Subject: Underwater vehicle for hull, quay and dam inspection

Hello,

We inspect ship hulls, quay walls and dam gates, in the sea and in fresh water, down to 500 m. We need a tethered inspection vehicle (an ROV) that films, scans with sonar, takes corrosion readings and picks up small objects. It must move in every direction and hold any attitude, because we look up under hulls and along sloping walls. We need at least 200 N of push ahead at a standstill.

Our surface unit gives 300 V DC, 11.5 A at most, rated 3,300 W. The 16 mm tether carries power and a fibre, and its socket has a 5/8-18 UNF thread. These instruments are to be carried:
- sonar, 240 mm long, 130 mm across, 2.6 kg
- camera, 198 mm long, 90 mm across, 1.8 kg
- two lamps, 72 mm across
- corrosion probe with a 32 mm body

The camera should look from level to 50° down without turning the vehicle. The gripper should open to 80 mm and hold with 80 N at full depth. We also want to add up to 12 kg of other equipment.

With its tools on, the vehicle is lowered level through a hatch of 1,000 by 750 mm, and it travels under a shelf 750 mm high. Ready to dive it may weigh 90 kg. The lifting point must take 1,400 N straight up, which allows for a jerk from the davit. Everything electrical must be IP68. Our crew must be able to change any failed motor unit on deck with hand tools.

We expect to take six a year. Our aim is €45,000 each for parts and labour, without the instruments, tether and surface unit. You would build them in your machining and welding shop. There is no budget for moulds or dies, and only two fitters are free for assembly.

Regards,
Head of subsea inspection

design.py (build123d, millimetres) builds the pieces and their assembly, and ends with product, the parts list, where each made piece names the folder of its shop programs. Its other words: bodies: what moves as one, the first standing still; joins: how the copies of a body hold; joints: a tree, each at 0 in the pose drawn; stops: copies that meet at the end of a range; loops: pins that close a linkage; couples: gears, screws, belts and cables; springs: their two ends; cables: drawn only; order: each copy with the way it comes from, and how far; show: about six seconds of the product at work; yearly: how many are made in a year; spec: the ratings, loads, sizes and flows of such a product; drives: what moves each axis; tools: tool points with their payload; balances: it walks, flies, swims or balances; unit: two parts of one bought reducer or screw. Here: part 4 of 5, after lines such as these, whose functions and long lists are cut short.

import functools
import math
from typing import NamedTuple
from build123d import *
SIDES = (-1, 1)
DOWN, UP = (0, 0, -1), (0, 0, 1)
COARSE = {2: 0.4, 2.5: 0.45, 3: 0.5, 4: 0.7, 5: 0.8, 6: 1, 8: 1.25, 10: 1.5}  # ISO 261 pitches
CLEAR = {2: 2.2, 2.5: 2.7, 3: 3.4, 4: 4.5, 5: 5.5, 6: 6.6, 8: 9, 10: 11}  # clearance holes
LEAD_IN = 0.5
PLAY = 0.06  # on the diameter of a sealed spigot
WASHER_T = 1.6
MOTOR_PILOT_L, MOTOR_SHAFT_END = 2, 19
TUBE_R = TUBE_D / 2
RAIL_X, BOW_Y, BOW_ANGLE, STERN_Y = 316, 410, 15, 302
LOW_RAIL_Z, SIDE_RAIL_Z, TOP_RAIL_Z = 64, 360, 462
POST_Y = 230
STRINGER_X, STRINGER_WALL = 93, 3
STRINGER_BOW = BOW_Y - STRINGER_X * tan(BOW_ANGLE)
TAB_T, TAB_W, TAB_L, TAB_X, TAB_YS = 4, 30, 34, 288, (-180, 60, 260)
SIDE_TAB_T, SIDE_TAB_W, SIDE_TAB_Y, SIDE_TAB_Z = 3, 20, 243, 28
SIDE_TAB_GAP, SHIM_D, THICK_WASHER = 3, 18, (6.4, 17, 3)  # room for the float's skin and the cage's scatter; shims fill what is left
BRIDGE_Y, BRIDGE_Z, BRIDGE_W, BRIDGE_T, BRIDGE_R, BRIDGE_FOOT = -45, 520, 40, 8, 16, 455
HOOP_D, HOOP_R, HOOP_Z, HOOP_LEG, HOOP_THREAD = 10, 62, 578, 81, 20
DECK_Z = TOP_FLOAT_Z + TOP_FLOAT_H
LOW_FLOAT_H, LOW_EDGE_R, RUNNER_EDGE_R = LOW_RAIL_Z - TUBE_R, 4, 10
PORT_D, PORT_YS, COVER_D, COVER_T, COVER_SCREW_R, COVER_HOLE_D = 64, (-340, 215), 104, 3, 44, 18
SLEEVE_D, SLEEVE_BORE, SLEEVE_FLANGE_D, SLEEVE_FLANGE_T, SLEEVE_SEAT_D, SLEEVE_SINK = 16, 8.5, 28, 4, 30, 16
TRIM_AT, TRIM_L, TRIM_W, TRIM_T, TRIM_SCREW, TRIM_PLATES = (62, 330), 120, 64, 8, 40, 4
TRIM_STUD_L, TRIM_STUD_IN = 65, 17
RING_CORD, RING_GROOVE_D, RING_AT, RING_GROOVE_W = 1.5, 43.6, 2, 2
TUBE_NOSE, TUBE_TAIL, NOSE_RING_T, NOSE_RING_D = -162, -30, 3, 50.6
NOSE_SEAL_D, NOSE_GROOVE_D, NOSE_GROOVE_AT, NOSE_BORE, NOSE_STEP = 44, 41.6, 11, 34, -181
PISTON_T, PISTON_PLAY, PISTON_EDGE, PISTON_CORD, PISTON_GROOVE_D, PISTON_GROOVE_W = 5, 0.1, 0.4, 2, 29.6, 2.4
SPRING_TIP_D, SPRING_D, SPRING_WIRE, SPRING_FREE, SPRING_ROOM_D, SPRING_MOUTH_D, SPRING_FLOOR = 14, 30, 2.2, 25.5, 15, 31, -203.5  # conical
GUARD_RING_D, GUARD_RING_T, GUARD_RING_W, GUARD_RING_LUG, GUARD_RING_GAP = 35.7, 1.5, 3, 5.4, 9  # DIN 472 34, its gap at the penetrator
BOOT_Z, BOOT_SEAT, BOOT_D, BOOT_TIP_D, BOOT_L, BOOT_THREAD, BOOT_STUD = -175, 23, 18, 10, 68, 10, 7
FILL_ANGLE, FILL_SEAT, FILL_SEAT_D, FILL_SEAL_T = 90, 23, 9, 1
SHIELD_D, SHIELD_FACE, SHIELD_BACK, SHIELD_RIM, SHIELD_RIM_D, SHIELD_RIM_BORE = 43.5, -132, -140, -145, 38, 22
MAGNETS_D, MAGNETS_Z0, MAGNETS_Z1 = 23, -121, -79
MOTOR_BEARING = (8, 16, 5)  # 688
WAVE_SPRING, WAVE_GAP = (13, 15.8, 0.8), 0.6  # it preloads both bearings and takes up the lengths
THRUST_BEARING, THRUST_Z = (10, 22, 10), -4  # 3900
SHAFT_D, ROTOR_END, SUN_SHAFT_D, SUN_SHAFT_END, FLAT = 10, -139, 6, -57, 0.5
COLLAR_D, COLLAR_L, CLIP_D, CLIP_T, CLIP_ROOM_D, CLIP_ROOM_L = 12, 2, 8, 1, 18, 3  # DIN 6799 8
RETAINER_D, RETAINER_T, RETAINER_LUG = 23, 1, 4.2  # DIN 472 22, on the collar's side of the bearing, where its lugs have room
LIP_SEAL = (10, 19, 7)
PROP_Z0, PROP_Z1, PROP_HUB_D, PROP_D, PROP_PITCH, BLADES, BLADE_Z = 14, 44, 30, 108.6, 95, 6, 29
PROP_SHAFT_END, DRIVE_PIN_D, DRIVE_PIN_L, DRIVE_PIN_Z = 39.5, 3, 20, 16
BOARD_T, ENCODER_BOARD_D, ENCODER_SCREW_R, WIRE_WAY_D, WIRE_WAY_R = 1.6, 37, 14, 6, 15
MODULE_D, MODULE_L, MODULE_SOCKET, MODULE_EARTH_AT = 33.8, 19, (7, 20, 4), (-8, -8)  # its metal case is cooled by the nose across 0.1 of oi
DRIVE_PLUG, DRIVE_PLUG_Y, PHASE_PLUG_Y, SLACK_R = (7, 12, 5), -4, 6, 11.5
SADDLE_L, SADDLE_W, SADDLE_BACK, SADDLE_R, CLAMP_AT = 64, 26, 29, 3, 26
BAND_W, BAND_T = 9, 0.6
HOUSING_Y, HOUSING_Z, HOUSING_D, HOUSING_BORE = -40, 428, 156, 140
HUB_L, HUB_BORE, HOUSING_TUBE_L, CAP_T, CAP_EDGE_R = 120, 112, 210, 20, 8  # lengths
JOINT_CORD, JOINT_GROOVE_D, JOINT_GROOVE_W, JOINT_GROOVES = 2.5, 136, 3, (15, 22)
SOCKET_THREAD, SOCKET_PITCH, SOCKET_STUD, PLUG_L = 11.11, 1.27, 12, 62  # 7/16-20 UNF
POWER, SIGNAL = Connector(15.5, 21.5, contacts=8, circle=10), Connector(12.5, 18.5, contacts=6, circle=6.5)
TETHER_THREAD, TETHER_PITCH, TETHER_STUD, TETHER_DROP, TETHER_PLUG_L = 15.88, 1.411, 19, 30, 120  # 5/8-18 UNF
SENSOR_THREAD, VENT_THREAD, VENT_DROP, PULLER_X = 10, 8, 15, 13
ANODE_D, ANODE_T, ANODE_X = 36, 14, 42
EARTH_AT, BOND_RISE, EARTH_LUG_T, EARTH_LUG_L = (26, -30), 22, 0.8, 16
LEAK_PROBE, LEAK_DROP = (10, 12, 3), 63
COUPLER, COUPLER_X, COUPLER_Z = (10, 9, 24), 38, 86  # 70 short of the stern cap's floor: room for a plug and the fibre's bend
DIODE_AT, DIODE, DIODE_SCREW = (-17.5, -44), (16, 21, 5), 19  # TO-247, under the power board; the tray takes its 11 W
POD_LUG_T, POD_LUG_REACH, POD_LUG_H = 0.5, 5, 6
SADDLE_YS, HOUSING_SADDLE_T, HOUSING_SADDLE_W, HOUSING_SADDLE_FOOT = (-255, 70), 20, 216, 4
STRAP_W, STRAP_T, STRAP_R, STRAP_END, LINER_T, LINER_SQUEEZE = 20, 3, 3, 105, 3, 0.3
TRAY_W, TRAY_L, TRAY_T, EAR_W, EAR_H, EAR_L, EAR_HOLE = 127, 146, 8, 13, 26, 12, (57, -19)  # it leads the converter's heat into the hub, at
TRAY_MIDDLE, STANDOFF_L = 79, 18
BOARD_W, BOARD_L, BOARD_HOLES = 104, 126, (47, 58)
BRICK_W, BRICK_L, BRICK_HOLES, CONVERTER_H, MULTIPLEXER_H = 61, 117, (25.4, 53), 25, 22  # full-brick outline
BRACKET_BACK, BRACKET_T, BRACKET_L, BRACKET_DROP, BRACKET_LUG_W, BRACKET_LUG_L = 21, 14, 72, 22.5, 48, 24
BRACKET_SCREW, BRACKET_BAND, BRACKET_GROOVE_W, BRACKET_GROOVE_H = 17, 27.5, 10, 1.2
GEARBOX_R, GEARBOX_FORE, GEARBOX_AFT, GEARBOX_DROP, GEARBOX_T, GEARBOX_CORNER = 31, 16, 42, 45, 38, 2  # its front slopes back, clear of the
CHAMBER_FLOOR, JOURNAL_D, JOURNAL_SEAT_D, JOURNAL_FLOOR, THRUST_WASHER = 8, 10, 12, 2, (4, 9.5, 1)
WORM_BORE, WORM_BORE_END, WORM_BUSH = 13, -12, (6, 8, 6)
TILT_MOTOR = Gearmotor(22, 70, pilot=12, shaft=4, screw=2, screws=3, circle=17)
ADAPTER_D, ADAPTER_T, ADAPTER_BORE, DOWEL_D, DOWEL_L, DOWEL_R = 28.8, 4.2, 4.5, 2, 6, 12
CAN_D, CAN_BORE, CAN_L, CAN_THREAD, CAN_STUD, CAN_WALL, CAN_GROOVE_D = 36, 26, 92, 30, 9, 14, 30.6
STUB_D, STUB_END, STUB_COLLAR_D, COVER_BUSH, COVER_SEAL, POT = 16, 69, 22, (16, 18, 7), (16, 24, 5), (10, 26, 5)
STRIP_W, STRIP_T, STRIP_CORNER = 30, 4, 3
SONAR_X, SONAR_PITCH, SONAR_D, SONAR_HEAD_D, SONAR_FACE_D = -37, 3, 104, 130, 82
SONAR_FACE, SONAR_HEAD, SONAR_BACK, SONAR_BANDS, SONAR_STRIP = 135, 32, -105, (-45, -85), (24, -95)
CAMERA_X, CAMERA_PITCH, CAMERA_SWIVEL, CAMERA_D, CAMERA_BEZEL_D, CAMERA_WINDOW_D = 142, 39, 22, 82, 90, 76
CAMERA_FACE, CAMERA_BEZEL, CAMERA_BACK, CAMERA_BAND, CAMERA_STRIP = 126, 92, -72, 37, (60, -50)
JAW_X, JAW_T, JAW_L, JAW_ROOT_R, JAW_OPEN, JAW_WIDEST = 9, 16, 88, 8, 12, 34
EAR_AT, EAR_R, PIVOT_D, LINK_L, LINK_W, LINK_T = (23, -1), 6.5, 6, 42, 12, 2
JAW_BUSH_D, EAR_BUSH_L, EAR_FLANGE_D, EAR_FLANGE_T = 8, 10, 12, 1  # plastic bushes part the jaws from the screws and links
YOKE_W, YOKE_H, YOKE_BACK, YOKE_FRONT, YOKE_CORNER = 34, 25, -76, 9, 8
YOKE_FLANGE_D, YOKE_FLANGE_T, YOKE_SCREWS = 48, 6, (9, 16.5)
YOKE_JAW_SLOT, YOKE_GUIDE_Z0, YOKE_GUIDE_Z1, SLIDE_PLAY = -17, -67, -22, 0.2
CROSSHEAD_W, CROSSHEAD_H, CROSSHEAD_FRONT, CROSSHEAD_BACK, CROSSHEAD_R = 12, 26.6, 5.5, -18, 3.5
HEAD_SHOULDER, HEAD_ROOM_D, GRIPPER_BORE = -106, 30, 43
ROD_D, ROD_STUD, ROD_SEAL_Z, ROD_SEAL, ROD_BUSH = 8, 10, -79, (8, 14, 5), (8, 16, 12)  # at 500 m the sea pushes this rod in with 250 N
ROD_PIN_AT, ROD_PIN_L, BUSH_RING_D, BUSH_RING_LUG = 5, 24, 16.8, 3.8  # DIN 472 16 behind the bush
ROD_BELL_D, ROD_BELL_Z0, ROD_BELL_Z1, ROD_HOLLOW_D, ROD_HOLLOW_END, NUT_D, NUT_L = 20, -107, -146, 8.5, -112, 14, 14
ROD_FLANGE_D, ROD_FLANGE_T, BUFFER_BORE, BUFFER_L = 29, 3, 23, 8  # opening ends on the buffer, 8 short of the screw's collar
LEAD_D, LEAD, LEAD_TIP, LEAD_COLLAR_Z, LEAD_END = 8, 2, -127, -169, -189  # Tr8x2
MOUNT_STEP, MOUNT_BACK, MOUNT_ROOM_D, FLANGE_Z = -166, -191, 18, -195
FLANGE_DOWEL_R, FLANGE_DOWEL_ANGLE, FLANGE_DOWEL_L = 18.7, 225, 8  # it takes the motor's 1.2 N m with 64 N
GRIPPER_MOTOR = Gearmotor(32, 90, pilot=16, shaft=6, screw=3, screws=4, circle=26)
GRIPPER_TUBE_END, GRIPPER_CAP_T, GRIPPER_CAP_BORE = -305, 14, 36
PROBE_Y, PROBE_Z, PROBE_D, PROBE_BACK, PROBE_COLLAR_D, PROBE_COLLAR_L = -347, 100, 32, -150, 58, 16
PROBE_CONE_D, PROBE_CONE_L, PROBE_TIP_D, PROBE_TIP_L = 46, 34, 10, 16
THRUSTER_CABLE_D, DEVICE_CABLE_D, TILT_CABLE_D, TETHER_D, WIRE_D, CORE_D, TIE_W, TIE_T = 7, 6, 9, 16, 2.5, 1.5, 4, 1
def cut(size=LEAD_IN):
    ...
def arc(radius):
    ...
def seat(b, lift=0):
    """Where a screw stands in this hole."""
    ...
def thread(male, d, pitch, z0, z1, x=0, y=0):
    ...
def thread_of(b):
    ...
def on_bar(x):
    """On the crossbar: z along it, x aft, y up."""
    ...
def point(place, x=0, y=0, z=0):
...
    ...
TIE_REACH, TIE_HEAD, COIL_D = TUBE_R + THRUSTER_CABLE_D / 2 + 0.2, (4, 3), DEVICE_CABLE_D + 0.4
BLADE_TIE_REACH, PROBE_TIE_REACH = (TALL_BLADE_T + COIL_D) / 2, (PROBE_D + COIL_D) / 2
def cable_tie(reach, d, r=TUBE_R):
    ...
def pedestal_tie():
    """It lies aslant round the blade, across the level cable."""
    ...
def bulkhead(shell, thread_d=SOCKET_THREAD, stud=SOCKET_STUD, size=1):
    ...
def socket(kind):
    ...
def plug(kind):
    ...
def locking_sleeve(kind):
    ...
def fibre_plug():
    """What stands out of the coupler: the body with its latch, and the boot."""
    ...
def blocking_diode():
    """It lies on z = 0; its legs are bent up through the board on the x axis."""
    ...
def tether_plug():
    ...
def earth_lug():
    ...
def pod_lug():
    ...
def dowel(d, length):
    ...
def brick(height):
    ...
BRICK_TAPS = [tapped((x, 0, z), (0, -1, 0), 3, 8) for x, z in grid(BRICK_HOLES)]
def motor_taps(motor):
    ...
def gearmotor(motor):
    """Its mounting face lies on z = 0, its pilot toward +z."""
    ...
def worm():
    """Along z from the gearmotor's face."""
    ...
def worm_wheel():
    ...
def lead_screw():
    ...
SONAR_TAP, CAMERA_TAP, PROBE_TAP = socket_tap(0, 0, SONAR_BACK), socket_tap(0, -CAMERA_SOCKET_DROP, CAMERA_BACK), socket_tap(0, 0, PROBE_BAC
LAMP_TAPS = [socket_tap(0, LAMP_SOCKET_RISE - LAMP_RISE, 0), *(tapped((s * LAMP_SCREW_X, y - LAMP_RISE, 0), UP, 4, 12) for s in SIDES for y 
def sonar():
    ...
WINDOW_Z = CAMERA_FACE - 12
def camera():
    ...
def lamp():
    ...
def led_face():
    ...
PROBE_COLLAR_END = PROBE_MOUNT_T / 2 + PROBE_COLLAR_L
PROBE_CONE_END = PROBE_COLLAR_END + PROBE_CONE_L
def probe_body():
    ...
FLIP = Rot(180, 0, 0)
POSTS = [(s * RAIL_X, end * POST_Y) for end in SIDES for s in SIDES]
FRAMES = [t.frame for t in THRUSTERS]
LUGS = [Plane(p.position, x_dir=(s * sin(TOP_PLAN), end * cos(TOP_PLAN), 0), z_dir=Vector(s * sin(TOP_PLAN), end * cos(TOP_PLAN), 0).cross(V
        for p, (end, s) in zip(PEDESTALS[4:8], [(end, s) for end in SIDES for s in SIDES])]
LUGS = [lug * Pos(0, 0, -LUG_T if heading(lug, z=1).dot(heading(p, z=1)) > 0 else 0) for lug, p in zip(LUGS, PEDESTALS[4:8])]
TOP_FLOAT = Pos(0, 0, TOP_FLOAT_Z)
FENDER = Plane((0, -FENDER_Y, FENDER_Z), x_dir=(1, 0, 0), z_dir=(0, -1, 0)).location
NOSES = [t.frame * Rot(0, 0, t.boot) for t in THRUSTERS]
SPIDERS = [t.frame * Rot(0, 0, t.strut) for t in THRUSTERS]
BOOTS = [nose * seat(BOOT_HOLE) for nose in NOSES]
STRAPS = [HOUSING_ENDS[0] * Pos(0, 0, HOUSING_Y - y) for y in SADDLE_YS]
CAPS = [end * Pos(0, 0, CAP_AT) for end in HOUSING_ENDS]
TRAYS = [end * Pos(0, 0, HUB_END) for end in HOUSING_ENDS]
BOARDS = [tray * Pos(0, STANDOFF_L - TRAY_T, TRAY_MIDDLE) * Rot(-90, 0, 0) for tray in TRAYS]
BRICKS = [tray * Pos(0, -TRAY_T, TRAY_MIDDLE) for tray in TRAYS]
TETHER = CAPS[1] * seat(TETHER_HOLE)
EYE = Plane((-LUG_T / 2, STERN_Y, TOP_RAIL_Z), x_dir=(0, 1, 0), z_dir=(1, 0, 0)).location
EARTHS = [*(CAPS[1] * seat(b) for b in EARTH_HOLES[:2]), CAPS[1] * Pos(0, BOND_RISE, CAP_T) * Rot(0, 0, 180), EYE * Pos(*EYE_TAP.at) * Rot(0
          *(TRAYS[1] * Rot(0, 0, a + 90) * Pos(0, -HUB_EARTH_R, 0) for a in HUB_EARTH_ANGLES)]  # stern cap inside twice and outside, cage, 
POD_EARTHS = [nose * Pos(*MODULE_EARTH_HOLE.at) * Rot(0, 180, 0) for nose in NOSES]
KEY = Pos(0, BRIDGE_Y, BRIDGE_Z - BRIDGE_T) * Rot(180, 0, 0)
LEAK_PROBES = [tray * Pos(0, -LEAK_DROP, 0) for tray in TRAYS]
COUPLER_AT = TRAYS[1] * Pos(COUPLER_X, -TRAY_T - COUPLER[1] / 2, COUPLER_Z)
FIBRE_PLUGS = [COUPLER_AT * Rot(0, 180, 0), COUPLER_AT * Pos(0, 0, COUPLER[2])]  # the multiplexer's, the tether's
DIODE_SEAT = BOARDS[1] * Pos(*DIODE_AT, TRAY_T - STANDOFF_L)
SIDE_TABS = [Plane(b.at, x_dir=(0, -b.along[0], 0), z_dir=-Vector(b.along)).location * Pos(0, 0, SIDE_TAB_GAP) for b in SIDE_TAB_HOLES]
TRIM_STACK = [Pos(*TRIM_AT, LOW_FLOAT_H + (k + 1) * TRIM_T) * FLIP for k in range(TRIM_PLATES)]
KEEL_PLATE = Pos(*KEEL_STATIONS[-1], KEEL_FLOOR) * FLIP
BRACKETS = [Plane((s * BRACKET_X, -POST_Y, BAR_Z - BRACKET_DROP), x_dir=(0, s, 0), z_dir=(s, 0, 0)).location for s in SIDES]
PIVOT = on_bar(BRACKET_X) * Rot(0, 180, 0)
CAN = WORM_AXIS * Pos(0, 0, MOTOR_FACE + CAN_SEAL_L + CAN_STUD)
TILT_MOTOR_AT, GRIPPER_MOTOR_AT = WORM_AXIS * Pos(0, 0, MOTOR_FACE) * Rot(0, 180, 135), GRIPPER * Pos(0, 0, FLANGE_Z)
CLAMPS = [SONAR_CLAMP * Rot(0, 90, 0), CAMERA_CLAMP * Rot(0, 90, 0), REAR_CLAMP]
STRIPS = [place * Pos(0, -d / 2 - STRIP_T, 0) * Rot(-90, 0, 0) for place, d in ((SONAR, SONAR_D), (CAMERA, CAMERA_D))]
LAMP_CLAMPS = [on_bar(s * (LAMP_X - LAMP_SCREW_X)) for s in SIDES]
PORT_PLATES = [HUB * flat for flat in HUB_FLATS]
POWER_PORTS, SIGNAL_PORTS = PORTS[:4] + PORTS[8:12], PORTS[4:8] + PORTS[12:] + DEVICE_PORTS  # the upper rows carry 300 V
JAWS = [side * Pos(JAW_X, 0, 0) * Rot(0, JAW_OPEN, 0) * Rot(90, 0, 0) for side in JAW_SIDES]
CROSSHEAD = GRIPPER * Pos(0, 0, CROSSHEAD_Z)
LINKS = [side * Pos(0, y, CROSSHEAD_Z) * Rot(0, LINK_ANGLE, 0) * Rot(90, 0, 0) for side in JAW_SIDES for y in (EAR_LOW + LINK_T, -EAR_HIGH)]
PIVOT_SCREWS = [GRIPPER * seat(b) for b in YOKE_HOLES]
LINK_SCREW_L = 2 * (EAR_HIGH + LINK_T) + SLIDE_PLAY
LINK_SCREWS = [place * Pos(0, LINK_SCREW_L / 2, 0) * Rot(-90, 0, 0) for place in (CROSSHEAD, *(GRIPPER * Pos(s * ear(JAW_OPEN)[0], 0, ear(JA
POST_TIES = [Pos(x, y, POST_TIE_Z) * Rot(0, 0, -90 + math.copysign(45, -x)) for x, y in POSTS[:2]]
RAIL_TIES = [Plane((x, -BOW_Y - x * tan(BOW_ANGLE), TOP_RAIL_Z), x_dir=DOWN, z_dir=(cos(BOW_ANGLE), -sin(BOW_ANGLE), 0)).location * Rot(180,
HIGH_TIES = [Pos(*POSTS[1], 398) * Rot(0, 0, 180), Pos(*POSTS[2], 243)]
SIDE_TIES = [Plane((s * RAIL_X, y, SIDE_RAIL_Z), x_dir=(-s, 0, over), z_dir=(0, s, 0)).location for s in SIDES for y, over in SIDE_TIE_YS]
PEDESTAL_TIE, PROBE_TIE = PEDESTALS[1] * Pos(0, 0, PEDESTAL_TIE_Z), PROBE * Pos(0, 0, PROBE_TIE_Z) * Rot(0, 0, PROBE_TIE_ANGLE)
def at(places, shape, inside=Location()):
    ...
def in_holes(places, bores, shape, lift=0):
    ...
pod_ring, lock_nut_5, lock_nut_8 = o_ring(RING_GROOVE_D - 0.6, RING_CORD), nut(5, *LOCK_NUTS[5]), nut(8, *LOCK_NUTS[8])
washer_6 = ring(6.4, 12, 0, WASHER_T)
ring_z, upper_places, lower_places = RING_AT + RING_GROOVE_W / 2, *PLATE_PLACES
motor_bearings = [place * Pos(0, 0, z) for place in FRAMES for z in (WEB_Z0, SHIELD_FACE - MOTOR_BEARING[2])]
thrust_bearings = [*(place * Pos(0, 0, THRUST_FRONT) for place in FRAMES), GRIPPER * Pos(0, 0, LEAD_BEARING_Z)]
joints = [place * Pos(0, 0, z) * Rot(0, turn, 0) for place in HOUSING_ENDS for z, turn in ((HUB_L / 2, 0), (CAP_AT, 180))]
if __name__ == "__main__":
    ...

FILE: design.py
    assembly = Compound(children=[
        *at([Pos(0, 0, LOW_RAIL_Z), Pos(0, 0, LOW_RAIL_Z) * Rot(0, 0, 180), Pos(0, 0, TOP_RAIL_Z)], make_bow_rail()),  # Bow rail
        Pos(0, 0, TOP_RAIL_Z) * make_stern_rail(),  # Stern rail-1
        *at([Plane((x, y, LOW_RAIL_Z), x_dir=UP, z_dir=(0, -x, 0)).location for x, y in POSTS], make_post()),  # Post
        *at([Plane((s * RAIL_X, s * POST_Y, SIDE_RAIL_Z), x_dir=(0, -s, 0), z_dir=DOWN).location for s in SIDES], make_side_rail()),  # Side rail
        *at([Plane((s * STRINGER_X, -STRINGER_BOW, TOP_RAIL_Z), x_dir=(0, 1, 0), z_dir=(s, 0, 0)).location for s in SIDES], make_stringer()),  # Stringer
        *at([Pos(*p, TOP_RAIL_Z) for p in TOP_BOLTS], make_bolt_spacer()),  # Bolt spacer
        *at([Pos(x, y, LOW_FLOAT_H) * Rot(0, 0, 180 * (x < 0)) for x, y in LOW_BOLTS], make_float_tab()),  # Float tab
        *at(SIDE_TABS, make_side_tab()),  # Side tab
        *at(LUGS, make_thruster_lug()),  # Thruster lug
        Pos(0, BRIDGE_Y, BRIDGE_Z) * make_lifting_bridge(),  # Lifting bridge-1
        *at([Pos(s * HOOP_R, BRIDGE_Y, BRIDGE_Z) for s in SIDES], make_hoop_post()),  # Hoop post
        EYE * make_tether_eye(),  # Tether eye-1
        TOP_FLOAT * make_upper_float(),  # Upper float-1
        Pos(0, 0, 0) * make_lower_float(),  # Lower float-1
        *at([Pos(*p, DECK_Z - SLEEVE_SINK) for p in TOP_BOLTS], make_long_sleeve()),  # Long sleeve
        *at([Pos(*p, SLEEVE_SINK) * FLIP for p in LOW_BOLTS], make_short_sleeve()),  # Short sleeve
        *at([Pos(*p, DECK_Z - SLEEVE_SINK + SLEEVE_FLANGE_T) for p in TOP_BOLTS], cap_screw(8, 120)),  # Upper float bolt
        *at([Pos(*p, SLEEVE_SINK - SLEEVE_FLANGE_T) * FLIP for p in LOW_BOLTS], cap_screw(8, 55)),  # Lower float bolt
        *at([Pos(*p, TOP_RAIL_Z - TUBE_R) * FLIP for p in TOP_BOLTS] + [Pos(*p, LOW_FLOAT_H + TAB_T) for p in LOW_BOLTS], lock_nut_8),  # Float nut
        *at([*(TOP_FLOAT * seat(b) for b in TOP_PLATE_HOLES), *map(seat, [*LOW_PLATE_HOLES, *DECK_HOLES, *TRIM_HOLES, FENDER_HOLE, *SIDE_TAB_HOLES, *KEEL_HOLES])], insert(6)),  # Large insert
        *in_holes([TOP_FLOAT], COVER_HOLES, insert(4)),  # Small insert
        *at(upper_places, make_upper_side_plate()),  # Upper side plate
        *at(lower_places, make_lower_side_plate()),  # Lower side plate
        *in_holes(upper_places + lower_places, SIDE_PLATE_HOLES, sunk_screw(6, 20)),  # Plate screw
        *at(SIDE_TABS, ring(6.4, SHIM_D, -SIDE_TAB_GAP, 0)),  # Side tab shim
        *at(SIDE_TABS, ring(*THICK_WASHER[:2], 0, THICK_WASHER[2]), Pos(0, 0, SIDE_TAB_T)),  # Side tab washer
        *at(SIDE_TABS, button_screw(6, 20), Pos(0, 0, SIDE_TAB_T + THICK_WASHER[2])),  # Side tab screw
        *at([*TRIM_STACK, KEEL_PLATE], make_trim_plate()),  # Trim plate
        *in_holes([Location()], TRIM_HOLES, ring(0, 6, -TRIM_STUD_L, 0), TRIM_STUD_L - TRIM_STUD_IN),  # Trim stud
        *in_holes([Location()], TRIM_HOLES, washer_6, TRIM_PLATES * TRIM_T),  # Trim washer
        *in_holes([Location()], TRIM_HOLES, nut(6, *LOCK_NUTS[6]), TRIM_PLATES * TRIM_T + WASHER_T),  # Trim nut
        *in_holes([KEEL_PLATE], TRIM_PLATE_HOLES, sunk_screw(6, 20)),  # Trim screw
        FENDER * make_bow_fender(),  # Bow fender-1
        *in_holes([FENDER], FENDER_HOLES, sunk_screw(6, 20)),  # Fender screw
        Pos(0, BRIDGE_Y, HOOP_Z - HOOP_LEG) * make_lifting_hoop(),  # Lifting hoop-1
        *at([Pos(s * HOOP_R, BRIDGE_Y, DECK_Z) for s in SIDES], make_hoop_collar()),  # Hoop collar
        *at([Pos(s * HOOP_R, BRIDGE_Y, BRIDGE_Z - BRIDGE_T) * FLIP for s in SIDES], nut(HOOP_D, *LOCK_NUTS[HOOP_D])),  # Bridge nut
        Pos(0, PORT_YS[0], DECK_Z) * make_guard_plate(),  # Guard plate-1
        Pos(0, PORT_YS[0], DECK_Z) * Rot(0, 0, 45) * make_outer_guard_hoop(),  # Outer guard hoop-1
        Pos(0, PORT_YS[0], DECK_Z) * Rot(0, 0, -45) * make_inner_guard_hoop(),  # Inner guard hoop-1
        Pos(0, PORT_YS[1], DECK_Z) * make_port_cover(),  # Port cover-1
        *in_holes([TOP_FLOAT], COVER_HOLES, button_screw(4, 12), COVER_T),  # Cover screw
        *at(PEDESTALS[:4], make_tall_pedestal()),  # Tall pedestal
        *at(PEDESTALS[4:], make_short_pedestal()),  # Short pedestal
        *in_holes(PEDESTALS, PEDESTAL_HOLES, washer_6),  # Pedestal washer
        *in_holes(DECK_PEDESTALS, PEDESTAL_HOLES, button_screw(6, 20), WASHER_T),  # Pedestal screw
        *in_holes(PEDESTALS[4:8], PEDESTAL_HOLES, button_screw(6, 14), WASHER_T),  # Lug screw
        *at([pod * Pos(0, 0, s * CLAMP_AT) for pod, _ in PODS for s in SIDES], pod_clamp()),  # Pod clamp
        *at(NOSES, make_motor_tube()),  # Motor tube
        *at(FRAMES, stator()),  # Stator
        *at(FRAMES, make_rotor_shaft()),  # Rotor shaft
        *at(FRAMES, ring(SHAFT_D + PLAY, MAGNETS_D, MAGNETS_Z0, MAGNETS_Z1)),  # Rotor
        *at(motor_bearings, inner_ring(MOTOR_BEARING)),  # Motor bearing inner
        *at(motor_bearings, outer_ring(MOTOR_BEARING)),  # Motor bearing outer
        *at(FRAMES, ring(*WAVE_SPRING[:2], SHIELD_FLOOR, SHIELD_FLOOR + WAVE_SPRING[2])),  # Wave washer
        *at(FRAMES, ring(0, 6, 0, 3), Pos(0, 0, ROTOR_END - 3)),  # Encoder magnet
        *at(NOSES, make_end_shield()),  # End shield
        *at(NOSES, ring(WIRE_WAY_D - 2, WIRE_WAY_D, SHIELD_RIM, SHIELD_FACE), Pos(0, WIRE_WAY_R, 0)),  # Wire grommet
        *at(NOSES, make_encoder_board(), Pos(0, 0, ENCODER_BOARD_Z)),  # Encoder board
        *in_holes(NOSES, SHIELD_HOLES[:2], cap_screw(2.5, 25), BOARD_T + MODULE_L),  # Encoder board screw
        *at(NOSES, drive_module()),  # Drive module
        *at(FRAMES, gear_ring()),  # Ring gear
        *at(FRAMES, sun_gear()),  # Sun gear
        *at(FRAMES, planet_carrier()),  # Planet carrier
        *at(SPIDERS, make_tail_housing()),  # Tail housing
        *at(FRAMES, make_propeller_shaft()),  # Propeller shaft
        *at(thrust_bearings, inner_ring(THRUST_BEARING)),  # Thrust bearing inner
        *at(thrust_bearings, outer_ring(THRUST_BEARING)),  # Thrust bearing outer
        *at([*(p * Pos(0, 0, THRUST_Z) for p in FRAMES), GRIPPER * Pos(0, 0, LEAD_BEARING_Z - CLIP_T)], open_ring(CLIP_D, 16, CLIP_T, 6.5)),  # Shaft clip
        *at([*(p * Pos(0, 0, THRUST_FRONT - RETAINER_T) for p in FRAMES), GRIPPER * Pos(0, 0, LEAD_COLLAR_Z)], bore_ring(RETAINER_D, RETAINER_LUG)),  # Retaining ring
        *at(FRAMES, lip_seal(LIP_SEAL), Pos(0, 0, SPIDER_END - LIP_SEAL[2])),  # Shaft seal
        *at(FRAMES, ring(0, DRIVE_PIN_D, 0, DRIVE_PIN_L), Pos(-DRIVE_PIN_L / 2, 0, DRIVE_PIN_Z) * Rot(0, 90, 0)),  # Drive pin
        *at(NOSES, make_nose_cap()),  # Nose cap
        *at(FRAMES, make_nose_ring()),  # Nose ring
        *at(FRAMES, o_ring(NOSE_GROOVE_D - 0.6, RING_CORD), Pos(0, 0, TUBE_NOSE + NOSE_GROOVE_AT + RING_GROOVE_W / 2)),  # Nose O-ring
        *in_holes(NOSES, MOTOR_TUBE_HOLES[:3], sunk_screw(3, 5)),  # Nose screw
        *at(FRAMES, make_compensator()),  # Compensator
        *at(FRAMES, o_ring(PISTON_GROOVE_D - 0.6, PISTON_CORD), Pos(0, 0, PISTON_Z + PISTON_T / 2)),  # Piston O-ring
        *at(FRAMES, piston_spring(), Pos(0, 0, SPRING_FLOOR)),  # Piston spring
        *at(NOSES, make_wire_guard(), Pos(0, 0, NOSE_STEP)),  # Wire guard
        *at(NOSES, bore_ring(GUARD_RING_D, GUARD_RING_LUG, GUARD_RING_T, GUARD_RING_W, GUARD_RING_GAP), Pos(0, 0, GUARD_RING_Z)),  # Guard ring
        *at(NOSES, small_case(DRIVE_PLUG), Pos(0, DRIVE_PLUG_Y, MODULE_PLUG_Z - DRIVE_PLUG[2])),  # Drive plug
        *at(BOOTS, cable_boot()),  # Cable boot
        *in_holes(NOSES, [FILL_HOLE], ring(4.5, 7, 0, FILL_SEAL_T)),  # Filling seal
        *in_holes(NOSES, [FILL_HOLE], button_screw(4, 6), FILL_SEAL_T),  # Filling screw
        *at(POD_EARTHS, pod_lug()),  # Pod earth lug
        *at(POD_EARTHS, button_screw(3, 6), Pos(0, 0, POD_LUG_T)),  # Pod earth screw
        *at([*(p * Pos(0, 0, TUBE_TAIL - ring_z) for p in FRAMES), GRIPPER * Pos(0, 0, HEAD_SHOULDER - ring_z), GRIPPER * Pos(0, 0, GRIPPER_TUBE_END + ring_z), GEARBOX * Pos(0, 0, GEARBOX_T - ring_z)], pod_ring),  # Pod O-ring
        *at(SPIDERS, make_spider()),  # Spider
        *in_holes(SPIDERS, SPIDER_SCREW_HOLES, button_screw(3, 16)),  # Spider screw
        *at(SPIDERS, make_duct()),  # Duct
        *in_holes(SPIDERS, DUCT_HOLES, sunk_screw(3, 10)),  # Duct screw
        *at([FRAMES[n - 1] for n in RIGHT_HANDED], make_right_propeller()),  # Right propeller
        *at([FRAMES[n - 1] for n in LEFT_HANDED], make_left_propeller()),  # Left propeller
        *at(FRAMES, ring(5.3, 10, 0, 1), Pos(0, 0, PROP_Z1)),  # Propeller washer
        *at(FRAMES, button_screw(5, 16), Pos(0, 0, PROP_Z1 + 1)),  # Propeller screw
        HUB * make_hub(),  # Hub-1
        *at(HOUSING_ENDS, make_housing_tube(), Pos(0, 0, HUB_L / 2)),  # Housing tube
        CAPS[0] * make_bow_cap(),  # Bow cap-1
        CAPS[1] * make_stern_cap(),  # Stern cap-1
        *at([j * Pos(0, 0, z + JOINT_GROOVE_W / 2) for j in joints for z in JOINT_GROOVES], o_ring(JOINT_GROOVE_D - 1, JOINT_CORD)),  # Housing O-ring
        *in_holes([end * Pos(0, 0, HUB_L / 2) for end in HOUSING_ENDS], HOUSING_TUBE_HOLES, cap_screw(4, 12)),  # Housing screw
        CAPS[0] * turned([(0, 10), (SENSOR_THREAD, 10), (SENSOR_THREAD, 0), (16, 0), (16, -16, cut(1)), (0, -16)]),  # Depth sensor-1
        *in_holes(CAPS[:1], [VENT_HOLE], keyed([(0, -8), (VENT_THREAD, -8), (VENT_THREAD, 0), (12, 0), (12, 2, cut()), (0, 2)], 4, 2, 4)),  # Vent plug
        *in_holes(CAPS[1:], ANODE_HOLES, turned([(CLEAR[6], 0), (ANODE_D, 0), (ANODE_D - 4, ANODE_T, arc(3)), (CLEAR[6], ANODE_T)])),  # Anode
        *in_holes(CAPS[1:], ANODE_HOLES, cap_screw(6, 22), ANODE_T),  # Anode screw
        *at(EARTHS, earth_lug()),  # Earth lug
        *at(EARTHS, cap_screw(4, 6), Pos(0, 0, EARTH_LUG_T)),  # Earth screw
        *at(TRAYS, make_tray()),  # Tray
        *at([t * Pos(s * EAR_HOLE[0], EAR_HOLE[1], EAR_L) for t in TRAYS for s in SIDES], cap_screw(4, 20)),  # Tray screw
        *at([b * Pos(x, y, -STANDOFF_L) for b in BOARDS for x, y in grid(BOARD_HOLES)], ring(3, STANDOFF_D, 0, STANDOFF_L)),  # Standoff
        BOARDS[0] * make_control_board(),  # Control board-1
        BOARDS[1] * make_power_board(),  # Power board-1
        *at([b * Pos(x, y, BOARD_T) for b in BOARDS for x, y in grid(BOARD_HOLES)], button_screw(3, 8)),  # Board screw
        BRICKS[0] * brick(MULTIPLEXER_H),  # Multiplexer-1
        BRICKS[1] * brick(CONVERTER_H),  # Converter-1
        *in_holes(BRICKS, BRICK_TAPS, button_screw(3, 14), TRAY_T),  # Brick screw
        COUPLER_AT * small_case(COUPLER),  # Fibre coupler-1
        *at(FIBRE_PLUGS, fibre_plug()),  # Fibre plug
        DIODE_SEAT * blocking_diode(),  # Blocking diode-1
        *in_holes(TRAYS[1:], [DIODE_TAP], button_screw(3, 12), DIODE[2]),  # Diode screw
        *at(LEAK_PROBES, small_case(LEAK_PROBE)),  # Leak probe
        *at(POWER_PORTS, socket(POWER)),  # Power socket
        *at(POWER_PORTS, plug(POWER)),  # Power plug
        *at(POWER_PORTS, locking_sleeve(POWER)),  # Power locking sleeve
        *at(SIGNAL_PORTS, socket(SIGNAL)),  # Socket
        *at(SIGNAL_PORTS, plug(SIGNAL)),  # Plug
        *at(SIGNAL_PORTS, locking_sleeve(SIGNAL)),  # Locking sleeve
        *at(PORT_PLATES, make_port_plate()),  # Port plate

        *in_holes(PORT_PLATES, PORT_PLATE_HOLES, sunk_screw(4, 20)),  # Port plate screw
        *in_holes(PORT_PLATES, CLIP_HOLES, button_screw(5, 10)),  # Clip screw
        TETHER * bulkhead(POWER.shell, TETHER_THREAD, TETHER_STUD, 1.4),  # Tether socket-1
        TETHER * tether_plug(),  # Tether plug-1
        KEY * make_housing_key(),  # Housing key-1
        *in_holes([KEY], [KEY_SCREW_HOLE], sunk_screw(6, 20)),  # Key screw
        *at(STRAPS, make_housing_saddle()),  # Housing saddle
        *at(STRAPS, make_housing_strap()),  # Housing strap
        *at(STRAPS, make_strap_liner()),  # Strap liner
        *at([Pos(s * STRINGER_X, y, HOUSING_Z + STRAP_TOP - STRAP_T) * FLIP for y in SADDLE_YS for s in SIDES], cap_screw(6, 45)),  # Strap screw
        *at(BRACKETS, make_post_bracket()),  # Post bracket
        *in_holes(BRACKETS, BRACKET_HOLES, cap_screw(5, 20)),  # Bracket screw
        *at([Plane(point(b, 0, k * BRACKET_BAND, BRACKET_BACK), x_dir=(0, -1, 0), z_dir=(0, 0, s)).location for s, b in zip(SIDES, BRACKETS) for k in SIDES], post_clamp()),  # Post clamp
        PIVOT * make_pivot_block(),  # Pivot block-1
        PIVOT * make_pivot_bush(),  # Pivot bush-1
        GEARBOX * make_tilt_housing(),  # Tilt housing-1
        GEARBOX * make_tilt_cover(),  # Tilt cover-1
        *in_holes([GEARBOX], TILT_COVER_HOLES, sunk_screw(3, 10)),  # Tilt cover screw
        GEARBOX * make_tilt_shaft(),  # Tilt shaft-1
        GEARBOX * worm_wheel(),  # Worm wheel-1
        GEARBOX * Pos(0, 0, JOURNAL_FLOOR) * bush((JOURNAL_D, JOURNAL_SEAT_D, CHAMBER_FLOOR - JOURNAL_FLOOR)),  # Journal bush-1
        GEARBOX * Pos(0, 0, JOURNAL_FLOOR) * ring(*THRUST_WASHER[:2], 0, THRUST_WASHER[2]),  # Thrust washer-1
        GEARBOX * Pos(0, 0, COVER_INSIDE) * bush(COVER_BUSH),  # Cover bush-1
        GEARBOX * Pos(0, 0, COVER_FACE - COVER_SEAL[2]) * lip_seal(COVER_SEAL),  # Tilt seal-1
        GEARBOX * ring(POT[0] + 4, POT[1], CHAMBER_FLOOR, CHAMBER_FLOOR + POT[2]),  # Potentiometer case-1
        GEARBOX * ring(JOURNAL_D, POT[0] + 3.8, CHAMBER_FLOOR + LEAD_IN, CHAMBER_FLOOR + POT[2]),  # Potentiometer rotor-1
        WORM_AXIS * Pos(0, 0, WORM_BORE_END - WORM_BUSH[2]) * bush(WORM_BUSH),  # Worm bush-1
        TILT_MOTOR_AT * worm(),  # Worm-1
        TILT_MOTOR_AT * gearmotor(TILT_MOTOR),  # Tilt motor case-1
        TILT_MOTOR_AT * flat_shaft(TILT_MOTOR.shaft, -4.9, MOTOR_SHAFT_END),  # Tilt motor shaft-1
        TILT_MOTOR_AT * make_motor_adapter(),  # Motor adapter-1
        *in_holes([TILT_MOTOR_AT], ADAPTER_HOLES[:TILT_MOTOR.screws], sunk_screw(TILT_MOTOR.screw, 8)),  # Tilt motor screw
        TILT_MOTOR_AT * seat(ADAPTER_HOLES[-1]) * ring(1.9, ADAPTER_HOLES[-1].d, -ADAPTER_T, 0),  # Wire sleeve-1
        TILT_MOTOR_AT * Pos(-DOWEL_R, 0, SLIDE_PLAY) * dowel(DOWEL_D, DOWEL_L),  # Adapter dowel-1
        CAN * make_motor_can(),  # Motor can-1
        CAN * Pos(0, 0, -1.5 - RING_GROOVE_W / 2) * o_ring(CAN_GROOVE_D - 0.6, RING_CORD),  # Can O-ring-1
        on_bar(0) * make_crossbar(),  # Crossbar-1
        *in_holes([on_bar(0) * Rot(0, 0, 180)], [BAR_HOLE], cap_screw(5, 30)),  # Cross bolt
        on_bar(0) * seat(BAR_HOLE) * lock_nut_5,  # Cross nut-1
        *at(CLAMPS, make_clamp_base()),  # Clamp base
        *at(CLAMPS, make_clamp_cap(), Rot(0, 0, 180)),  # Clamp cap
        *in_holes(CLAMPS[:2], CLAMP_HOLES, sunk_screw(4, 40), STRIP_T),  # Strip screw
        *in_holes(CLAMPS[2:], CLAMP_HOLES, cap_screw(4, 35)),  # Rear clamp screw
        STRIPS[0] * make_sonar_strip(),  # Sonar strip-1
        STRIPS[1] * make_camera_strip(),  # Camera strip-1
        SONAR * sonar(),  # Sonar-1
        *at([SONAR * Pos(0, 0, z) for z in SONAR_BANDS], instrument_clamp(SONAR_D, BAND_W)),  # Sonar band
        CAMERA * camera(),  # Camera-1
        CAMERA * ring(0, CAMERA_WINDOW_D, WINDOW_Z, WINDOW_Z + 6),  # Camera window-1
        CAMERA * Pos(0, 0, CAMERA_BAND) * instrument_clamp(CAMERA_D, 12),  # Camera band-1
        *at(LAMP_CLAMPS, make_lamp_clamp()),  # Lamp clamp
        *in_holes(LAMP_CLAMPS, LAMP_CLAMP_HOLES[:2], cap_screw(4, 60)),  # Lamp screw
        *in_holes(LAMP_CLAMPS, LAMP_CLAMP_HOLES[2:3], cap_screw(4, 30)),  # Pinch screw
        *at(LAMPS, lamp()),  # Lamp
        *at(LAMPS, led_face()),  # Lamp face
        *at(BLOCKS, make_gripper_block()),  # Gripper block
        *in_holes(BLOCKS, BLOCK_HOLES, washer_6),  # Block washer
        *in_holes(BLOCKS, BLOCK_HOLES[:1], cap_screw(6, 90), WASHER_T),  # Block pinch screw
        *in_holes(BLOCKS, BLOCK_HOLES[1:], cap_screw(6, 45), WASHER_T),  # Block foot screw
        GRIPPER * make_gripper_tube(),  # Gripper tube-1
        GRIPPER * make_gripper_head(),  # Gripper head-1
        GRIPPER * make_gripper_cap(),  # Gripper cap-1
        GRIPPER * make_bearing_sleeve(),  # Bearing sleeve-1
        GRIPPER * ring(BUFFER_BORE, HEAD_ROOM_D + SLIDE_PLAY, MOUNT_STEP, MOUNT_STEP + BUFFER_L),  # Rod buffer-1
        GRIPPER * make_motor_flange(),  # Motor flange-1
        GRIPPER * Pos(*FLANGE_DOWEL_AT, MOUNT_BACK - SLIDE_PLAY - FLANGE_DOWEL_L) * dowel(DOWEL_D, FLANGE_DOWEL_L),  # Flange dowel-1
        *in_holes([GRIPPER], FLANGE_HOLES, sunk_screw(GRIPPER_MOTOR.screw, 8)),  # Gripper motor screw
        GRIPPER_MOTOR_AT * gearmotor(GRIPPER_MOTOR),  # Gripper motor case-1
        GRIPPER_MOTOR_AT * flat_shaft(GRIPPER_MOTOR.shaft, -4.9, MOTOR_SHAFT_END),  # Gripper motor shaft-1
        GRIPPER * lead_screw(),  # Lead screw-1
        GRIPPER * turned([(LEAD_D + 0.1, ROD_BELL_Z1), (NUT_D, ROD_BELL_Z1), (NUT_D, ROD_BELL_Z1 + NUT_L, cut()), (LEAD_D + 0.1, ROD_BELL_Z1 + NUT_L)]),  # Lead nut-1
        GRIPPER * make_push_rod(),  # Push rod-1
        GRIPPER * Pos(0, 0, ROD_SEAL_Z - ROD_SEAL[2]) * lip_seal(ROD_SEAL),  # Rod seal-1
        GRIPPER * Pos(0, 0, ROD_BUSH_Z) * bush(ROD_BUSH),  # Rod bush-1
        GRIPPER * Pos(0, 0, ROD_BUSH_Z - RETAINER_T) * bore_ring(BUSH_RING_D, BUSH_RING_LUG),  # Bush ring-1
        CROSSHEAD * Pos(0, -ROD_PIN_L / 2, CROSSHEAD_BACK + ROD_PIN_AT) * Rot(-90, 0, 0) * dowel(DRIVE_PIN_D, ROD_PIN_L),  # Rod pin-1
        GRIPPER * make_yoke(),  # Yoke-1
        *in_holes([GRIPPER], HEAD_HOLES, cap_screw(4, 14), YOKE_FLANGE_T),  # Yoke screw
        CROSSHEAD * make_crosshead(),  # Crosshead-1
        *at(JAWS, make_jaw()),  # Jaw
        *at(JAWS, ring(PIVOT_D + 0.05, JAW_BUSH_D, -JAW_T / 2, JAW_T / 2)),  # Jaw bush
        *at([jaw * place for jaw in JAWS for place in (Pos(*EAR_AT, BOSS_HIGH), Pos(*EAR_AT, BOSS_LOW) * FLIP)], ear_bush()),  # Ear bush
        *at(LINKS, make_link()),  # Link
        *at(PIVOT_SCREWS, shoulder_screw(YOKE_H)),  # Pivot screw
        *at(LINK_SCREWS, shoulder_screw(LINK_SCREW_L)),  # Link screw
        *at([LINK_SCREWS[1] * Pos(0, 0, -WASHER_T), LINK_SCREWS[2] * Pos(0, 0, -LINK_SCREW_L)], washer_6),  # Link washer
        *at([p * Pos(0, 0, -length) * FLIP for places, length in ((PIVOT_SCREWS, YOKE_H), (LINK_SCREWS, LINK_SCREW_L)) for p in places], lock_nut_5),  # Pivot nut
        PROBE * make_probe_mount(),  # Probe mount-1
        *in_holes([PROBE], PROBE_MOUNT_HOLES, washer_6),  # Probe mount washer
        *in_holes([PROBE], PROBE_MOUNT_HOLES, cap_screw(6, 45), WASHER_T),  # Probe mount screw
        PROBE * seat(PROBE_SET_HOLE, PROBE_D / 2 + 20 - PROBE_TOP) * keyed([(0, -20), (6, -20, cut(0.6)), (6, 0), (0, 0)], 3, 0, 4),  # Probe set screw-1
        PROBE * probe_body(),  # Probe body-1
        PROBE * turned([(0, PROBE_COLLAR_END), (PROBE_CONE_D, PROBE_COLLAR_END), (PROBE_CONE_D - 4, PROBE_CONE_END, arc(12)), (0, PROBE_CONE_END)]),  # Probe cone-1
        PROBE * turned([(0, PROBE_CONE_END), (PROBE_TIP_D, PROBE_CONE_END), (PROBE_TIP_D, PROBE_CONE_END + PROBE_TIP_L / 2), (1, PROBE_CONE_END + PROBE_TIP_L), (0, PROBE_CONE_END + PROBE_TIP_L)]),  # Probe tip-1
        *at(POST_TIES + SIDE_TIES, cable_tie(TIE_REACH, THRUSTER_CABLE_D + 0.4)),  # Cable tie
        *at(RAIL_TIES + HIGH_TIES, cable_tie(TUBE_R - 1, 4)),  # Rail tie
        PEDESTAL_TIE * pedestal_tie(),  # Pedestal tie-1
        PROBE_TIE * cable_tie(PROBE_TIE_REACH, COIL_D, PROBE_D / 2),  # Probe tie-1
    ])


# ---------------------------------------------------------------- product

STEEL, DUPLEX, ALUMINIUM, ACETAL = "stainless steel 316", "duplex stainless steel 1.4462", "aluminium 6061-T6", "acetal (POM)"
POLISHED, BLACK, BLACK_PLASTIC, YELLOW = "chrome", "black anodised", "black plastic", "#ecd21c paint"
EIGHT = range(1, 9)


def made(material, finish, *names, **more):
    return {name: {"folder": name.lower().replace(" ", "_"), "material": material, "finish": finish, **more} for name in names}


def standard(size, *names, material=STEEL, finish="stainless steel"):
    return {name: {"bought": size, "material": material, "finish": finish} for name in names}


def bought(name, finish, material, grams, **more):
    return {"bought": name, "finish": finish, "material": material, "grams": grams, **more}


def copies(name, *numbers):
    return [f"{name}-{n}" for n in numbers]


def span(name, first, last):
    return copies(name, *range(first, last + 1))


def propeller_of(n):
    return f"Right propeller-{RIGHT_HANDED.index(n) + 1}" if n in RIGHT_HANDED else f"Left propeller-{LEFT_HANDED.index(n) + 1}"


def connector(port):
    if port in POWER_PORTS:
        return [f"{name}-{POWER_PORTS.index(port) + 1}" for name in ("Power socket", "Power plug", "Power locking sleeve")]
    return [f"{name}-{SIGNAL_PORTS.index(port) + 1}" for name in ("Socket", "Plug", "Locking sleeve")]


MOTOR = "frameless brushless motor 42 x 53, 300 V 750 W, 0.55 N m at 12000 rpm"
DRIVE_UNIT = "brushless drive module in a round aluminium case, 300 V 4 A (450 V at most), keyed sockets and latching 7-pole plug, isolated RS-485, current and overvoltage limits, thermal cut-out"
FIBRE_SET = "single-mode LC fibre coupler in a self-adhesive holder, with its two latching plugs"
GEAR_SET = "planetary gearbox set 42 mm, 4:1, 3 N m"
DOUBLE_ROW = "double-row angular contact ball bearing 3900, 10 x 22 x 10"
POWER_MATE = "wet-mate circular power connector, 15.5 mm shell, 8 contacts, keyed, 7/16-20 UNF with face seal, 600 V 5 A"
WET_MATE = "wet-mate circular signal connector, 12.5 mm shell, 6 contacts, keyed, 7/16-20 UNF with face seal, 300 V 3 A"
TERMINATION = "hybrid tether connector with moulded strain relief, 5/8-18 UNF with face seal, 600 V 15 A and single-mode fibre"
WORM_SET = "worm reducer set, module 1, 40:1, self-locking, 6 N m"
TILT_GEARMOTOR = "geared DC motor 22 mm, 24 V 12 W, 62:1, 0.45 N m at 135 rpm"
GRIPPER_GEARMOTOR = "geared DC motor 32 mm, 24 V 30 W, 51:1, 1.2 N m at 160 rpm, with two-channel Hall encoder"
LEAD_SET = "lead screw Tr8x2 with machined end and bronze nut"
POTENTIOMETER = "hollow-shaft potentiometer 10 k, bore 10"
CAMERA_UNIT, LAMP_UNIT, PROBE_UNIT = "subsea colour zoom camera 24 V 8 W, 500 m", "subsea LED lamp 24 V 30 W, 500 m", "corrosion potential probe Ag/AgCl"

pieces = {
    **made(DUPLEX, POLISHED, "Bow rail", "Stern rail", "Stringer"),  # they carry the hoop's load to the posts
    **made(STEEL, POLISHED, "Post", "Side rail", "Bolt spacer", "Float tab", "Thruster lug", "Lifting bridge", "Tether eye", "Outer guard hoop",
           "Inner guard hoop", "Guard plate", "Nose ring", "Crossbar", "Side tab", "Hoop post", "Hoop collar"),
    **made(STEEL, POLISHED, "Lifting hoop", threads=[thread(True, HOOP_D, COARSE[HOOP_D], 0, HOOP_THREAD, s * HOOP_R) for s in SIDES]),
    **made(STEEL, "stainless steel", "Upper side plate", "Lower side plate", "Trim plate", "Rotor shaft", "Propeller shaft", "Housing strap", "Tilt shaft", "Sonar strip", "Camera strip", "Push rod",
           "Wire guard"),
    **made("nickel silver", "stainless steel", "Link"),
    **made("foam", YELLOW, "Upper float", "Lower float"),
    **made(ACETAL, BLACK_PLASTIC, "Long sleeve", "Short sleeve", "Bow fender", "Housing saddle", "Pivot bush", "Lamp clamp", "Probe mount", "Housing key", "Gripper block", "Crosshead"),
    **made(ACETAL, "white plastic", "Compensator"),
    **made(ACETAL, "#a9adb0 plastic", "Port plate"),
    **made(ACETAL, "#e8782a plastic", "Port cover"),
    **made("PA12", BLACK_PLASTIC, "Tall pedestal", "Short pedestal"),
    **made("PA12", "#b3141c plastic", "Right propeller", "Left propeller"),
    **made(ALUMINIUM, BLACK, "Duct", "Housing tube", "Post bracket", "Pivot block", "Tilt cover", "Clamp base", "Clamp cap", "Jaw", "Yoke"),
    **made(ALUMINIUM, "aluminium", "End shield", "Motor flange", "Bearing sleeve", "Spider", "Tray"),
    **made("phosphor bronze", "bronze", "Motor adapter"),
    **made(ALUMINIUM, BLACK, "Motor tube", threads=MOTOR_TUBE_THREADS),
    **made(ALUMINIUM, BLACK, "Nose cap", threads=[thread_of(BOOT_HOLE)]),
    **made(ALUMINIUM, BLACK, "Tail housing", threads=TAIL_THREADS),
    **made(ALUMINIUM, BLACK, "Hub", threads=[thread_of(b) for b in SOCKET_HOLES]),
    **made(ALUMINIUM, "#dde3e4 paint", "Bow cap", threads=[thread_of(SENSOR_HOLE), thread_of(VENT_HOLE)]),
    **made(ALUMINIUM, "#dde3e4 paint", "Stern cap", threads=[thread_of(TETHER_HOLE)]),
    **made(ALUMINIUM, BLACK, "Tilt housing", threads=[thread_of(CAN_TAP)]),
    **made(ALUMINIUM, BLACK, "Motor can", threads=CAN_THREADS),
    **made(ALUMINIUM, BLACK, "Gripper tube", threads=GRIPPER_TUBE_THREADS),
    **made(ALUMINIUM, BLACK, "Gripper head", threads=HEAD_THREADS),
    **made(ALUMINIUM, BLACK, "Gripper cap", threads=GRIPPER_CAP_THREADS),
    **made("rubber EPDM", "black rubber", "Strap liner"),  # solid, 40 Shore A: depth doesn't thin it
    **made("FR4", "green plastic", "Encoder board", "Control board", "Power board"),
    **standard("ISO4762 M8x120", "Upper float bolt"),
    **standard("ISO4762 M8x55", "Lower float bolt"),
    **standard("ISO7040 M8", "Float nut"),
    **standard("ISO7040 M10", "Bridge nut"),
    **standard("ISO10642 M6x20", "Plate screw", "Fender screw", "Key screw", "Trim screw"),
    **standard("ISO10642 M3x5", "Nose screw"),
    **standard("ISO7380 M3x16", "Spider screw"),
    **standard("ISO4762 M6x90", "Block pinch screw"),
    **standard("ISO4762 M4x14", "Yoke screw"),
    **standard("ISO7380 M4x12", "Cover screw"),
    **standard("ISO7089 M6", "Pedestal washer", "Probe mount washer", "Trim washer", "Link washer", "Block washer"),
    **standard(f"ROD M6x{TRIM_STUD_L}", "Trim stud"),
    **standard("ISO7040 M6", "Trim nut"),
    **standard("ISO7380 M3x12", "Diode screw"),
    **standard("ISO4762 M4x6", "Earth screw"),
    **standard("ISO7380 M3x6", "Pod earth screw"),
    **standard("ISO7380 M6x20", "Pedestal screw", "Side tab screw"),
    **standard("ISO7380 M6x14", "Lug screw"),
    **standard("BEARING 688", "Motor bearing inner", "Motor bearing outer", material="bearing steel 100Cr6", finish="steel"),
    **standard("ISO4762 M2.5x25", "Encoder board screw"),
    **standard("DIN6799 8", "Shaft clip"),
    **standard("ISO2338 3x20", "Drive pin"),
    **standard("ISO7380 M4x6", "Filling screw"),
    **standard("ISO10642 M3x10", "Duct screw", "Tilt cover screw"),
    **standard("ISO7089 M5", "Propeller washer"),
    **standard("ISO7380 M5x16", "Propeller screw"),
    **standard("ISO4762 M4x12", "Housing screw"),
    **standard("ISO10642 M4x20", "Port plate screw"),
    **standard("ISO7380 M5x10", "Clip screw"),
    **standard("ISO4762 M4x20", "Tray screw"),
    **standard("STANDOFF M3x18", "Standoff"),
    **standard("ISO7380 M3x8", "Board screw"),
    **standard("ISO7380 M3x14", "Brick screw"),
    **standard("ISO4762 M6x45", "Strap screw", "Probe mount screw", "Block foot screw"),
    **standard("ISO4762 M6x22", "Anode screw"),
    **standard("ISO4762 M5x20", "Bracket screw"),
    **standard("ISO10642 M2x8", "Tilt motor screw"),
    **standard("ISO2338 2x6", "Adapter dowel"),
    **standard("ISO2338 2x8", "Flange dowel"),
    **standard("ISO10642 M3x8", "Gripper motor screw"),
    **standard("ISO2338 3x24", "Rod pin"),
    **standard("ISO4762 M5x30", "Cross bolt"),
    **standard("ISO7040 M5", "Cross nut", "Pivot nut"),
    **standard("ISO10642 M4x40", "Strip screw"),
    **standard("ISO4762 M4x35", "Rear clamp screw"),
    **standard("ISO4762 M4x60", "Lamp screw"),
    **standard("ISO4762 M4x30", "Pinch screw"),
    **standard("ISO4026 M6x20", "Probe set screw"),
    "Encoder magnet": {"bought": "MAGNET 6x3"},
    "Pod O-ring": {"bought": "ORING 43x1.5", "material": "rubber NBR"},
    "Can O-ring": {"bought": "ORING 30x1.5", "material": "rubber NBR"},
    "Nose O-ring": {"bought": "ORING 41x1.5", "material": "rubber NBR"},
    "Piston O-ring": {"bought": "ORING 29x2", "material": "rubber NBR"},
    "Housing O-ring": {"bought": "ORING 135x2.5", "material": "rubber NBR"},
    "Large insert": bought("bonded blind insert M6, 12 x 20, A4", "stainless steel", STEEL, 13, threads=[thread(False, 6, COARSE[6], 0, -18.5)]),
    "Small insert": bought("bonded blind insert M4, 8 x 12, A4", "stainless steel", STEEL, 4, threads=[thread(False, 4, COARSE[4], 0, -10.5)]),
    "Side tab shim": bought("pack of nylon shim washers 6.4 x 18, 3 thick in steps of 0.5", "white plastic", "PA6", 0.8),
    "Side tab washer": bought("thick washer DIN 7349, 6.4 x 17 x 3, A4", "stainless steel", STEEL, 4.7),
    "Pod clamp": bought("worm-drive hose clamp 40-60 x 9, A4, black", "blackened steel", STEEL, 10, flexible=True),
    "Post clamp": bought("worm-drive hose clamp 25-40 x 9, A4", "stainless steel", STEEL, 7, flexible=True),
    "Sonar band": bought("worm-drive hose clamp 100-120 x 9, A4", "stainless steel", STEEL, 17, flexible=True),
    "Camera band": bought("worm-drive hose clamp 80-100 x 12, A4, black", "blackened steel", STEEL, 18, flexible=True),
    **{name: bought("cable tie 200 x 4", "white plastic", "PA6", 1, flexible=True) for name in ("Pedestal tie", "Probe tie")},
    "Cable tie": bought("cable tie 150 x 4", "white plastic", "PA6", 1, flexible=True),
    "Rail tie": bought("cable tie 100 x 4", "white plastic", "PA6", 1, flexible=True),
    "Stator": bought(MOTOR, "copper", "electrical steel M270-35A", 300),
    "Rotor": bought(MOTOR, "steel", "steel C45", 105),
    "Drive module": bought(DRIVE_UNIT, "aluminium", ALUMINIUM, 36, threads=[thread_of(MODULE_EARTH_HOLE)]),
    "Drive plug": bought(DRIVE_UNIT, BLACK_PLASTIC, "PBT-GF30 V0", 1),
    "Guard ring": bought("retaining ring DIN 472 34 x 1.5", "blackened steel", "spring steel", 3.2, flexible=True),
    "Wave washer": bought("bearing preload wave washer 13 x 15.8, 1.5 high when free, 20 N", "blackened steel", "spring steel", 0.1, flexible=True),
    "Piston spring": bought(f"conical compression spring, wire {SPRING_WIRE}, {SPRING_TIP_D} to {SPRING_D} across, free length {SPRING_FREE}, 4 active coils, constant 5.6 N/mm, A4", "stainless steel", STEEL, 10),
    "Leak probe": bought("self-adhesive leak probe with a two-core lead", "white plastic", "PBT-GF30", 1),
    "Fibre coupler": bought(FIBRE_SET, "blue plastic", "PBT-GF30", 3),
    "Fibre plug": bought(FIBRE_SET, "blue plastic", "PBT-GF30", 1),
    "Blocking diode": bought("rectifier diode 1200 V 30 A, insulated TO-247 case, tinned legs", BLACK_PLASTIC, "copper", 6),
    "Rod buffer": bought("polyurethane buffer ring 23 x 30 x 8, 95 Shore A", "red rubber", "TPU", 3),
    "Jaw bush": bought("plastic plain bush 6 x 8 x 16, for sea water", BLACK_PLASTIC, "PPS-GF40", 0.6),
    "Ear bush": bought("plastic flanged bush 6 x 8 x 10, for sea water", BLACK_PLASTIC, "PPS-GF40", 0.5),
    "Ring gear": bought(GEAR_SET, "steel", "alloy steel 42CrMo4", 60),
    "Sun gear": bought(GEAR_SET, "steel", "case-hardening steel 16MnCr5", 6),
    "Planet carrier": bought(GEAR_SET, "steel", "case-hardening steel 16MnCr5", 85),
    "Thrust bearing inner": bought(DOUBLE_ROW, "steel", "bearing steel 100Cr6", 5),
    "Thrust bearing outer": bought(DOUBLE_ROW, "steel", "bearing steel 100Cr6", 11),
    "Retaining ring": bought("retaining ring DIN 472 22 x 1", "blackened steel", "spring steel", 1, flexible=True),
    "Bush ring": bought("retaining ring DIN 472 16 x 1", "blackened steel", "spring steel", 0.6, flexible=True),
    "Filling seal": bought("bonded seal washer M4, 4.5 x 7 x 1, A4 and NBR", "stainless steel", STEEL, 0.2),
    "Shaft seal": bought("double-lip shaft seal 10 x 19 x 7, 5 bar", "black rubber", "rubber NBR", 2),
    "Tilt seal": bought("double-lip rotary pressure seal 16 x 24 x 5, 100 bar", "black rubber", "rubber NBR", 2),
    "Rod seal": bought("double-acting rod seal 8 x 14 x 5, 250 bar", "black rubber", "rubber NBR", 1),
    "Cable boot": bought("moulded cable penetrator M10x1 with face seal, 7 cores, 600 V 5 A, shell bonded to the earth core", "black plastic", STEEL, 30, threads=[thread(True, BOOT_THREAD, 1, -BOOT_STUD, 0)]),
    "Depth sensor": bought("depth sensor 60 bar, M10x1 with face seal, I2C, 3.3 V", "stainless steel", STEEL, 25, threads=[thread(True, SENSOR_THREAD, 1, 10, 0)]),
    "Earth lug": bought("tinned toothed ring terminal M4, 1.5 mm2", "zinc", "brass C260", 1),
    "Pod earth lug": bought("angled toothed ring terminal M3, 0.75 mm2", "brass", "brass C260", 0.4),
    "Wire grommet": bought("sleeve grommet 6 x 4 x 13", "black rubber", "rubber NBR", 0.3),
    "Wire sleeve": bought("silicone sleeving 1.9 x 0.3", "white plastic", "silicone", 0.01),
    "Anode": bought("zinc disc anode 36 x 14", "zinc", "zinc", 85),
    "Vent plug": bought("vent plug M8x1 with face seal", "stainless steel", STEEL, 5, threads=[thread(True, VENT_THREAD, 1, -8, 0)]),

    "Multiplexer": bought("fibre multiplexer 24 V 8 W, video, Ethernet and serial, with fused 24 V outlets", "aluminium", ALUMINIUM, 250, threads=[thread_of(b) for b in BRICK_TAPS]),
    "Converter": bought("isolated DC converter 300 V to 24 V 300 W, input 180 to 425 V", BLACK_PLASTIC, ALUMINIUM, 380, threads=[thread_of(b) for b in BRICK_TAPS]),
    "Power socket": bought(POWER_MATE, "stainless steel", STEEL, 45, threads=[thread(True, SOCKET_THREAD, SOCKET_PITCH, -SOCKET_STUD, 0)]),
    "Power plug": bought(POWER_MATE, "black plastic", "rubber CR", 15),
    "Power locking sleeve": bought(POWER_MATE, "#c8281e plastic", ACETAL, 7),
    "Socket": bought(WET_MATE, "stainless steel", STEEL, 37, threads=[thread(True, SOCKET_THREAD, SOCKET_PITCH, -SOCKET_STUD, 0)]),
    "Plug": bought(WET_MATE, "black plastic", "rubber CR", 11),
    "Locking sleeve": bought(WET_MATE, "#c8281e plastic", ACETAL, 6),
    "Tether socket": bought(TERMINATION, "stainless steel", STEEL, 130, threads=[thread(True, TETHER_THREAD, TETHER_PITCH, -TETHER_STUD, 0)]),
    "Tether plug": bought(TERMINATION, "black plastic", STEEL, 250),
    "Worm wheel": bought(WORM_SET, "bronze", "phosphor bronze", 95),
    "Worm": bought(WORM_SET, "steel", "case-hardening steel 16MnCr5", 18),
    "Journal bush": bought("plain bush 10 x 12 x 6", "bronze", "sintered bronze", 2),
    "Thrust washer": bought("thrust washer 4 x 9.5 x 1", "bronze", "sintered bronze", 0.4),
    "Cover bush": bought("plain bush 16 x 18 x 7", "bronze", "sintered bronze", 3),
    "Worm bush": bought("plain bush 6 x 8 x 6", "bronze", "sintered bronze", 1),
    "Rod bush": bought("plain bush 8 x 16 x 12", "bronze", "sintered bronze", 13),
    "Potentiometer case": bought(POTENTIOMETER, BLACK_PLASTIC, "PBT-GF30", 5),
    "Potentiometer rotor": bought(POTENTIOMETER, "white plastic", "PBT-GF30", 1),
    "Tilt motor case": bought(TILT_GEARMOTOR, "steel", "steel C45", 140, threads=[thread_of(b) for b in motor_taps(TILT_MOTOR)]),
    "Tilt motor shaft": bought(TILT_GEARMOTOR, "steel", "steel C45", 3),
    "Gripper motor case": bought(GRIPPER_GEARMOTOR, "steel", "steel C45", 350, threads=[thread_of(b) for b in motor_taps(GRIPPER_MOTOR)]),
    "Gripper motor shaft": bought(GRIPPER_GEARMOTOR, "steel", "steel C45", 4),
    "Lead screw": bought(LEAD_SET, "stainless steel", STEEL, 25),
    "Lead nut": bought(LEAD_SET, "bronze", "phosphor bronze", 12),
    **{name: bought(f"shoulder screw 6 x {length:.0f}, M5, A4", "stainless steel", STEEL, 10, threads=[thread(True, 5, COARSE[5], -length - 9, -length)])
       for name, length in (("Pivot screw", YOKE_H), ("Link screw", LINK_SCREW_L))},
    "Sonar": bought("imaging sonar 900 kHz, 24 V 18 W, Ethernet", "#26292b plastic", ALUMINIUM, 2600, threads=[thread_of(SONAR_TAP)]),
    "Camera": bought(CAMERA_UNIT, "#62665f paint", ALUMINIUM, 1700, threads=[thread_of(CAMERA_TAP)]),
    "Camera window": bought(CAMERA_UNIT, "#23261c plastic", "glass", 70),
    "Lamp": bought(LAMP_UNIT, "#1b1b1d paint", ALUMINIUM, 360, threads=[thread_of(b) for b in LAMP_TAPS]),
    "Lamp face": bought(LAMP_UNIT, "#c3d2ea plastic", "acrylic", 10),
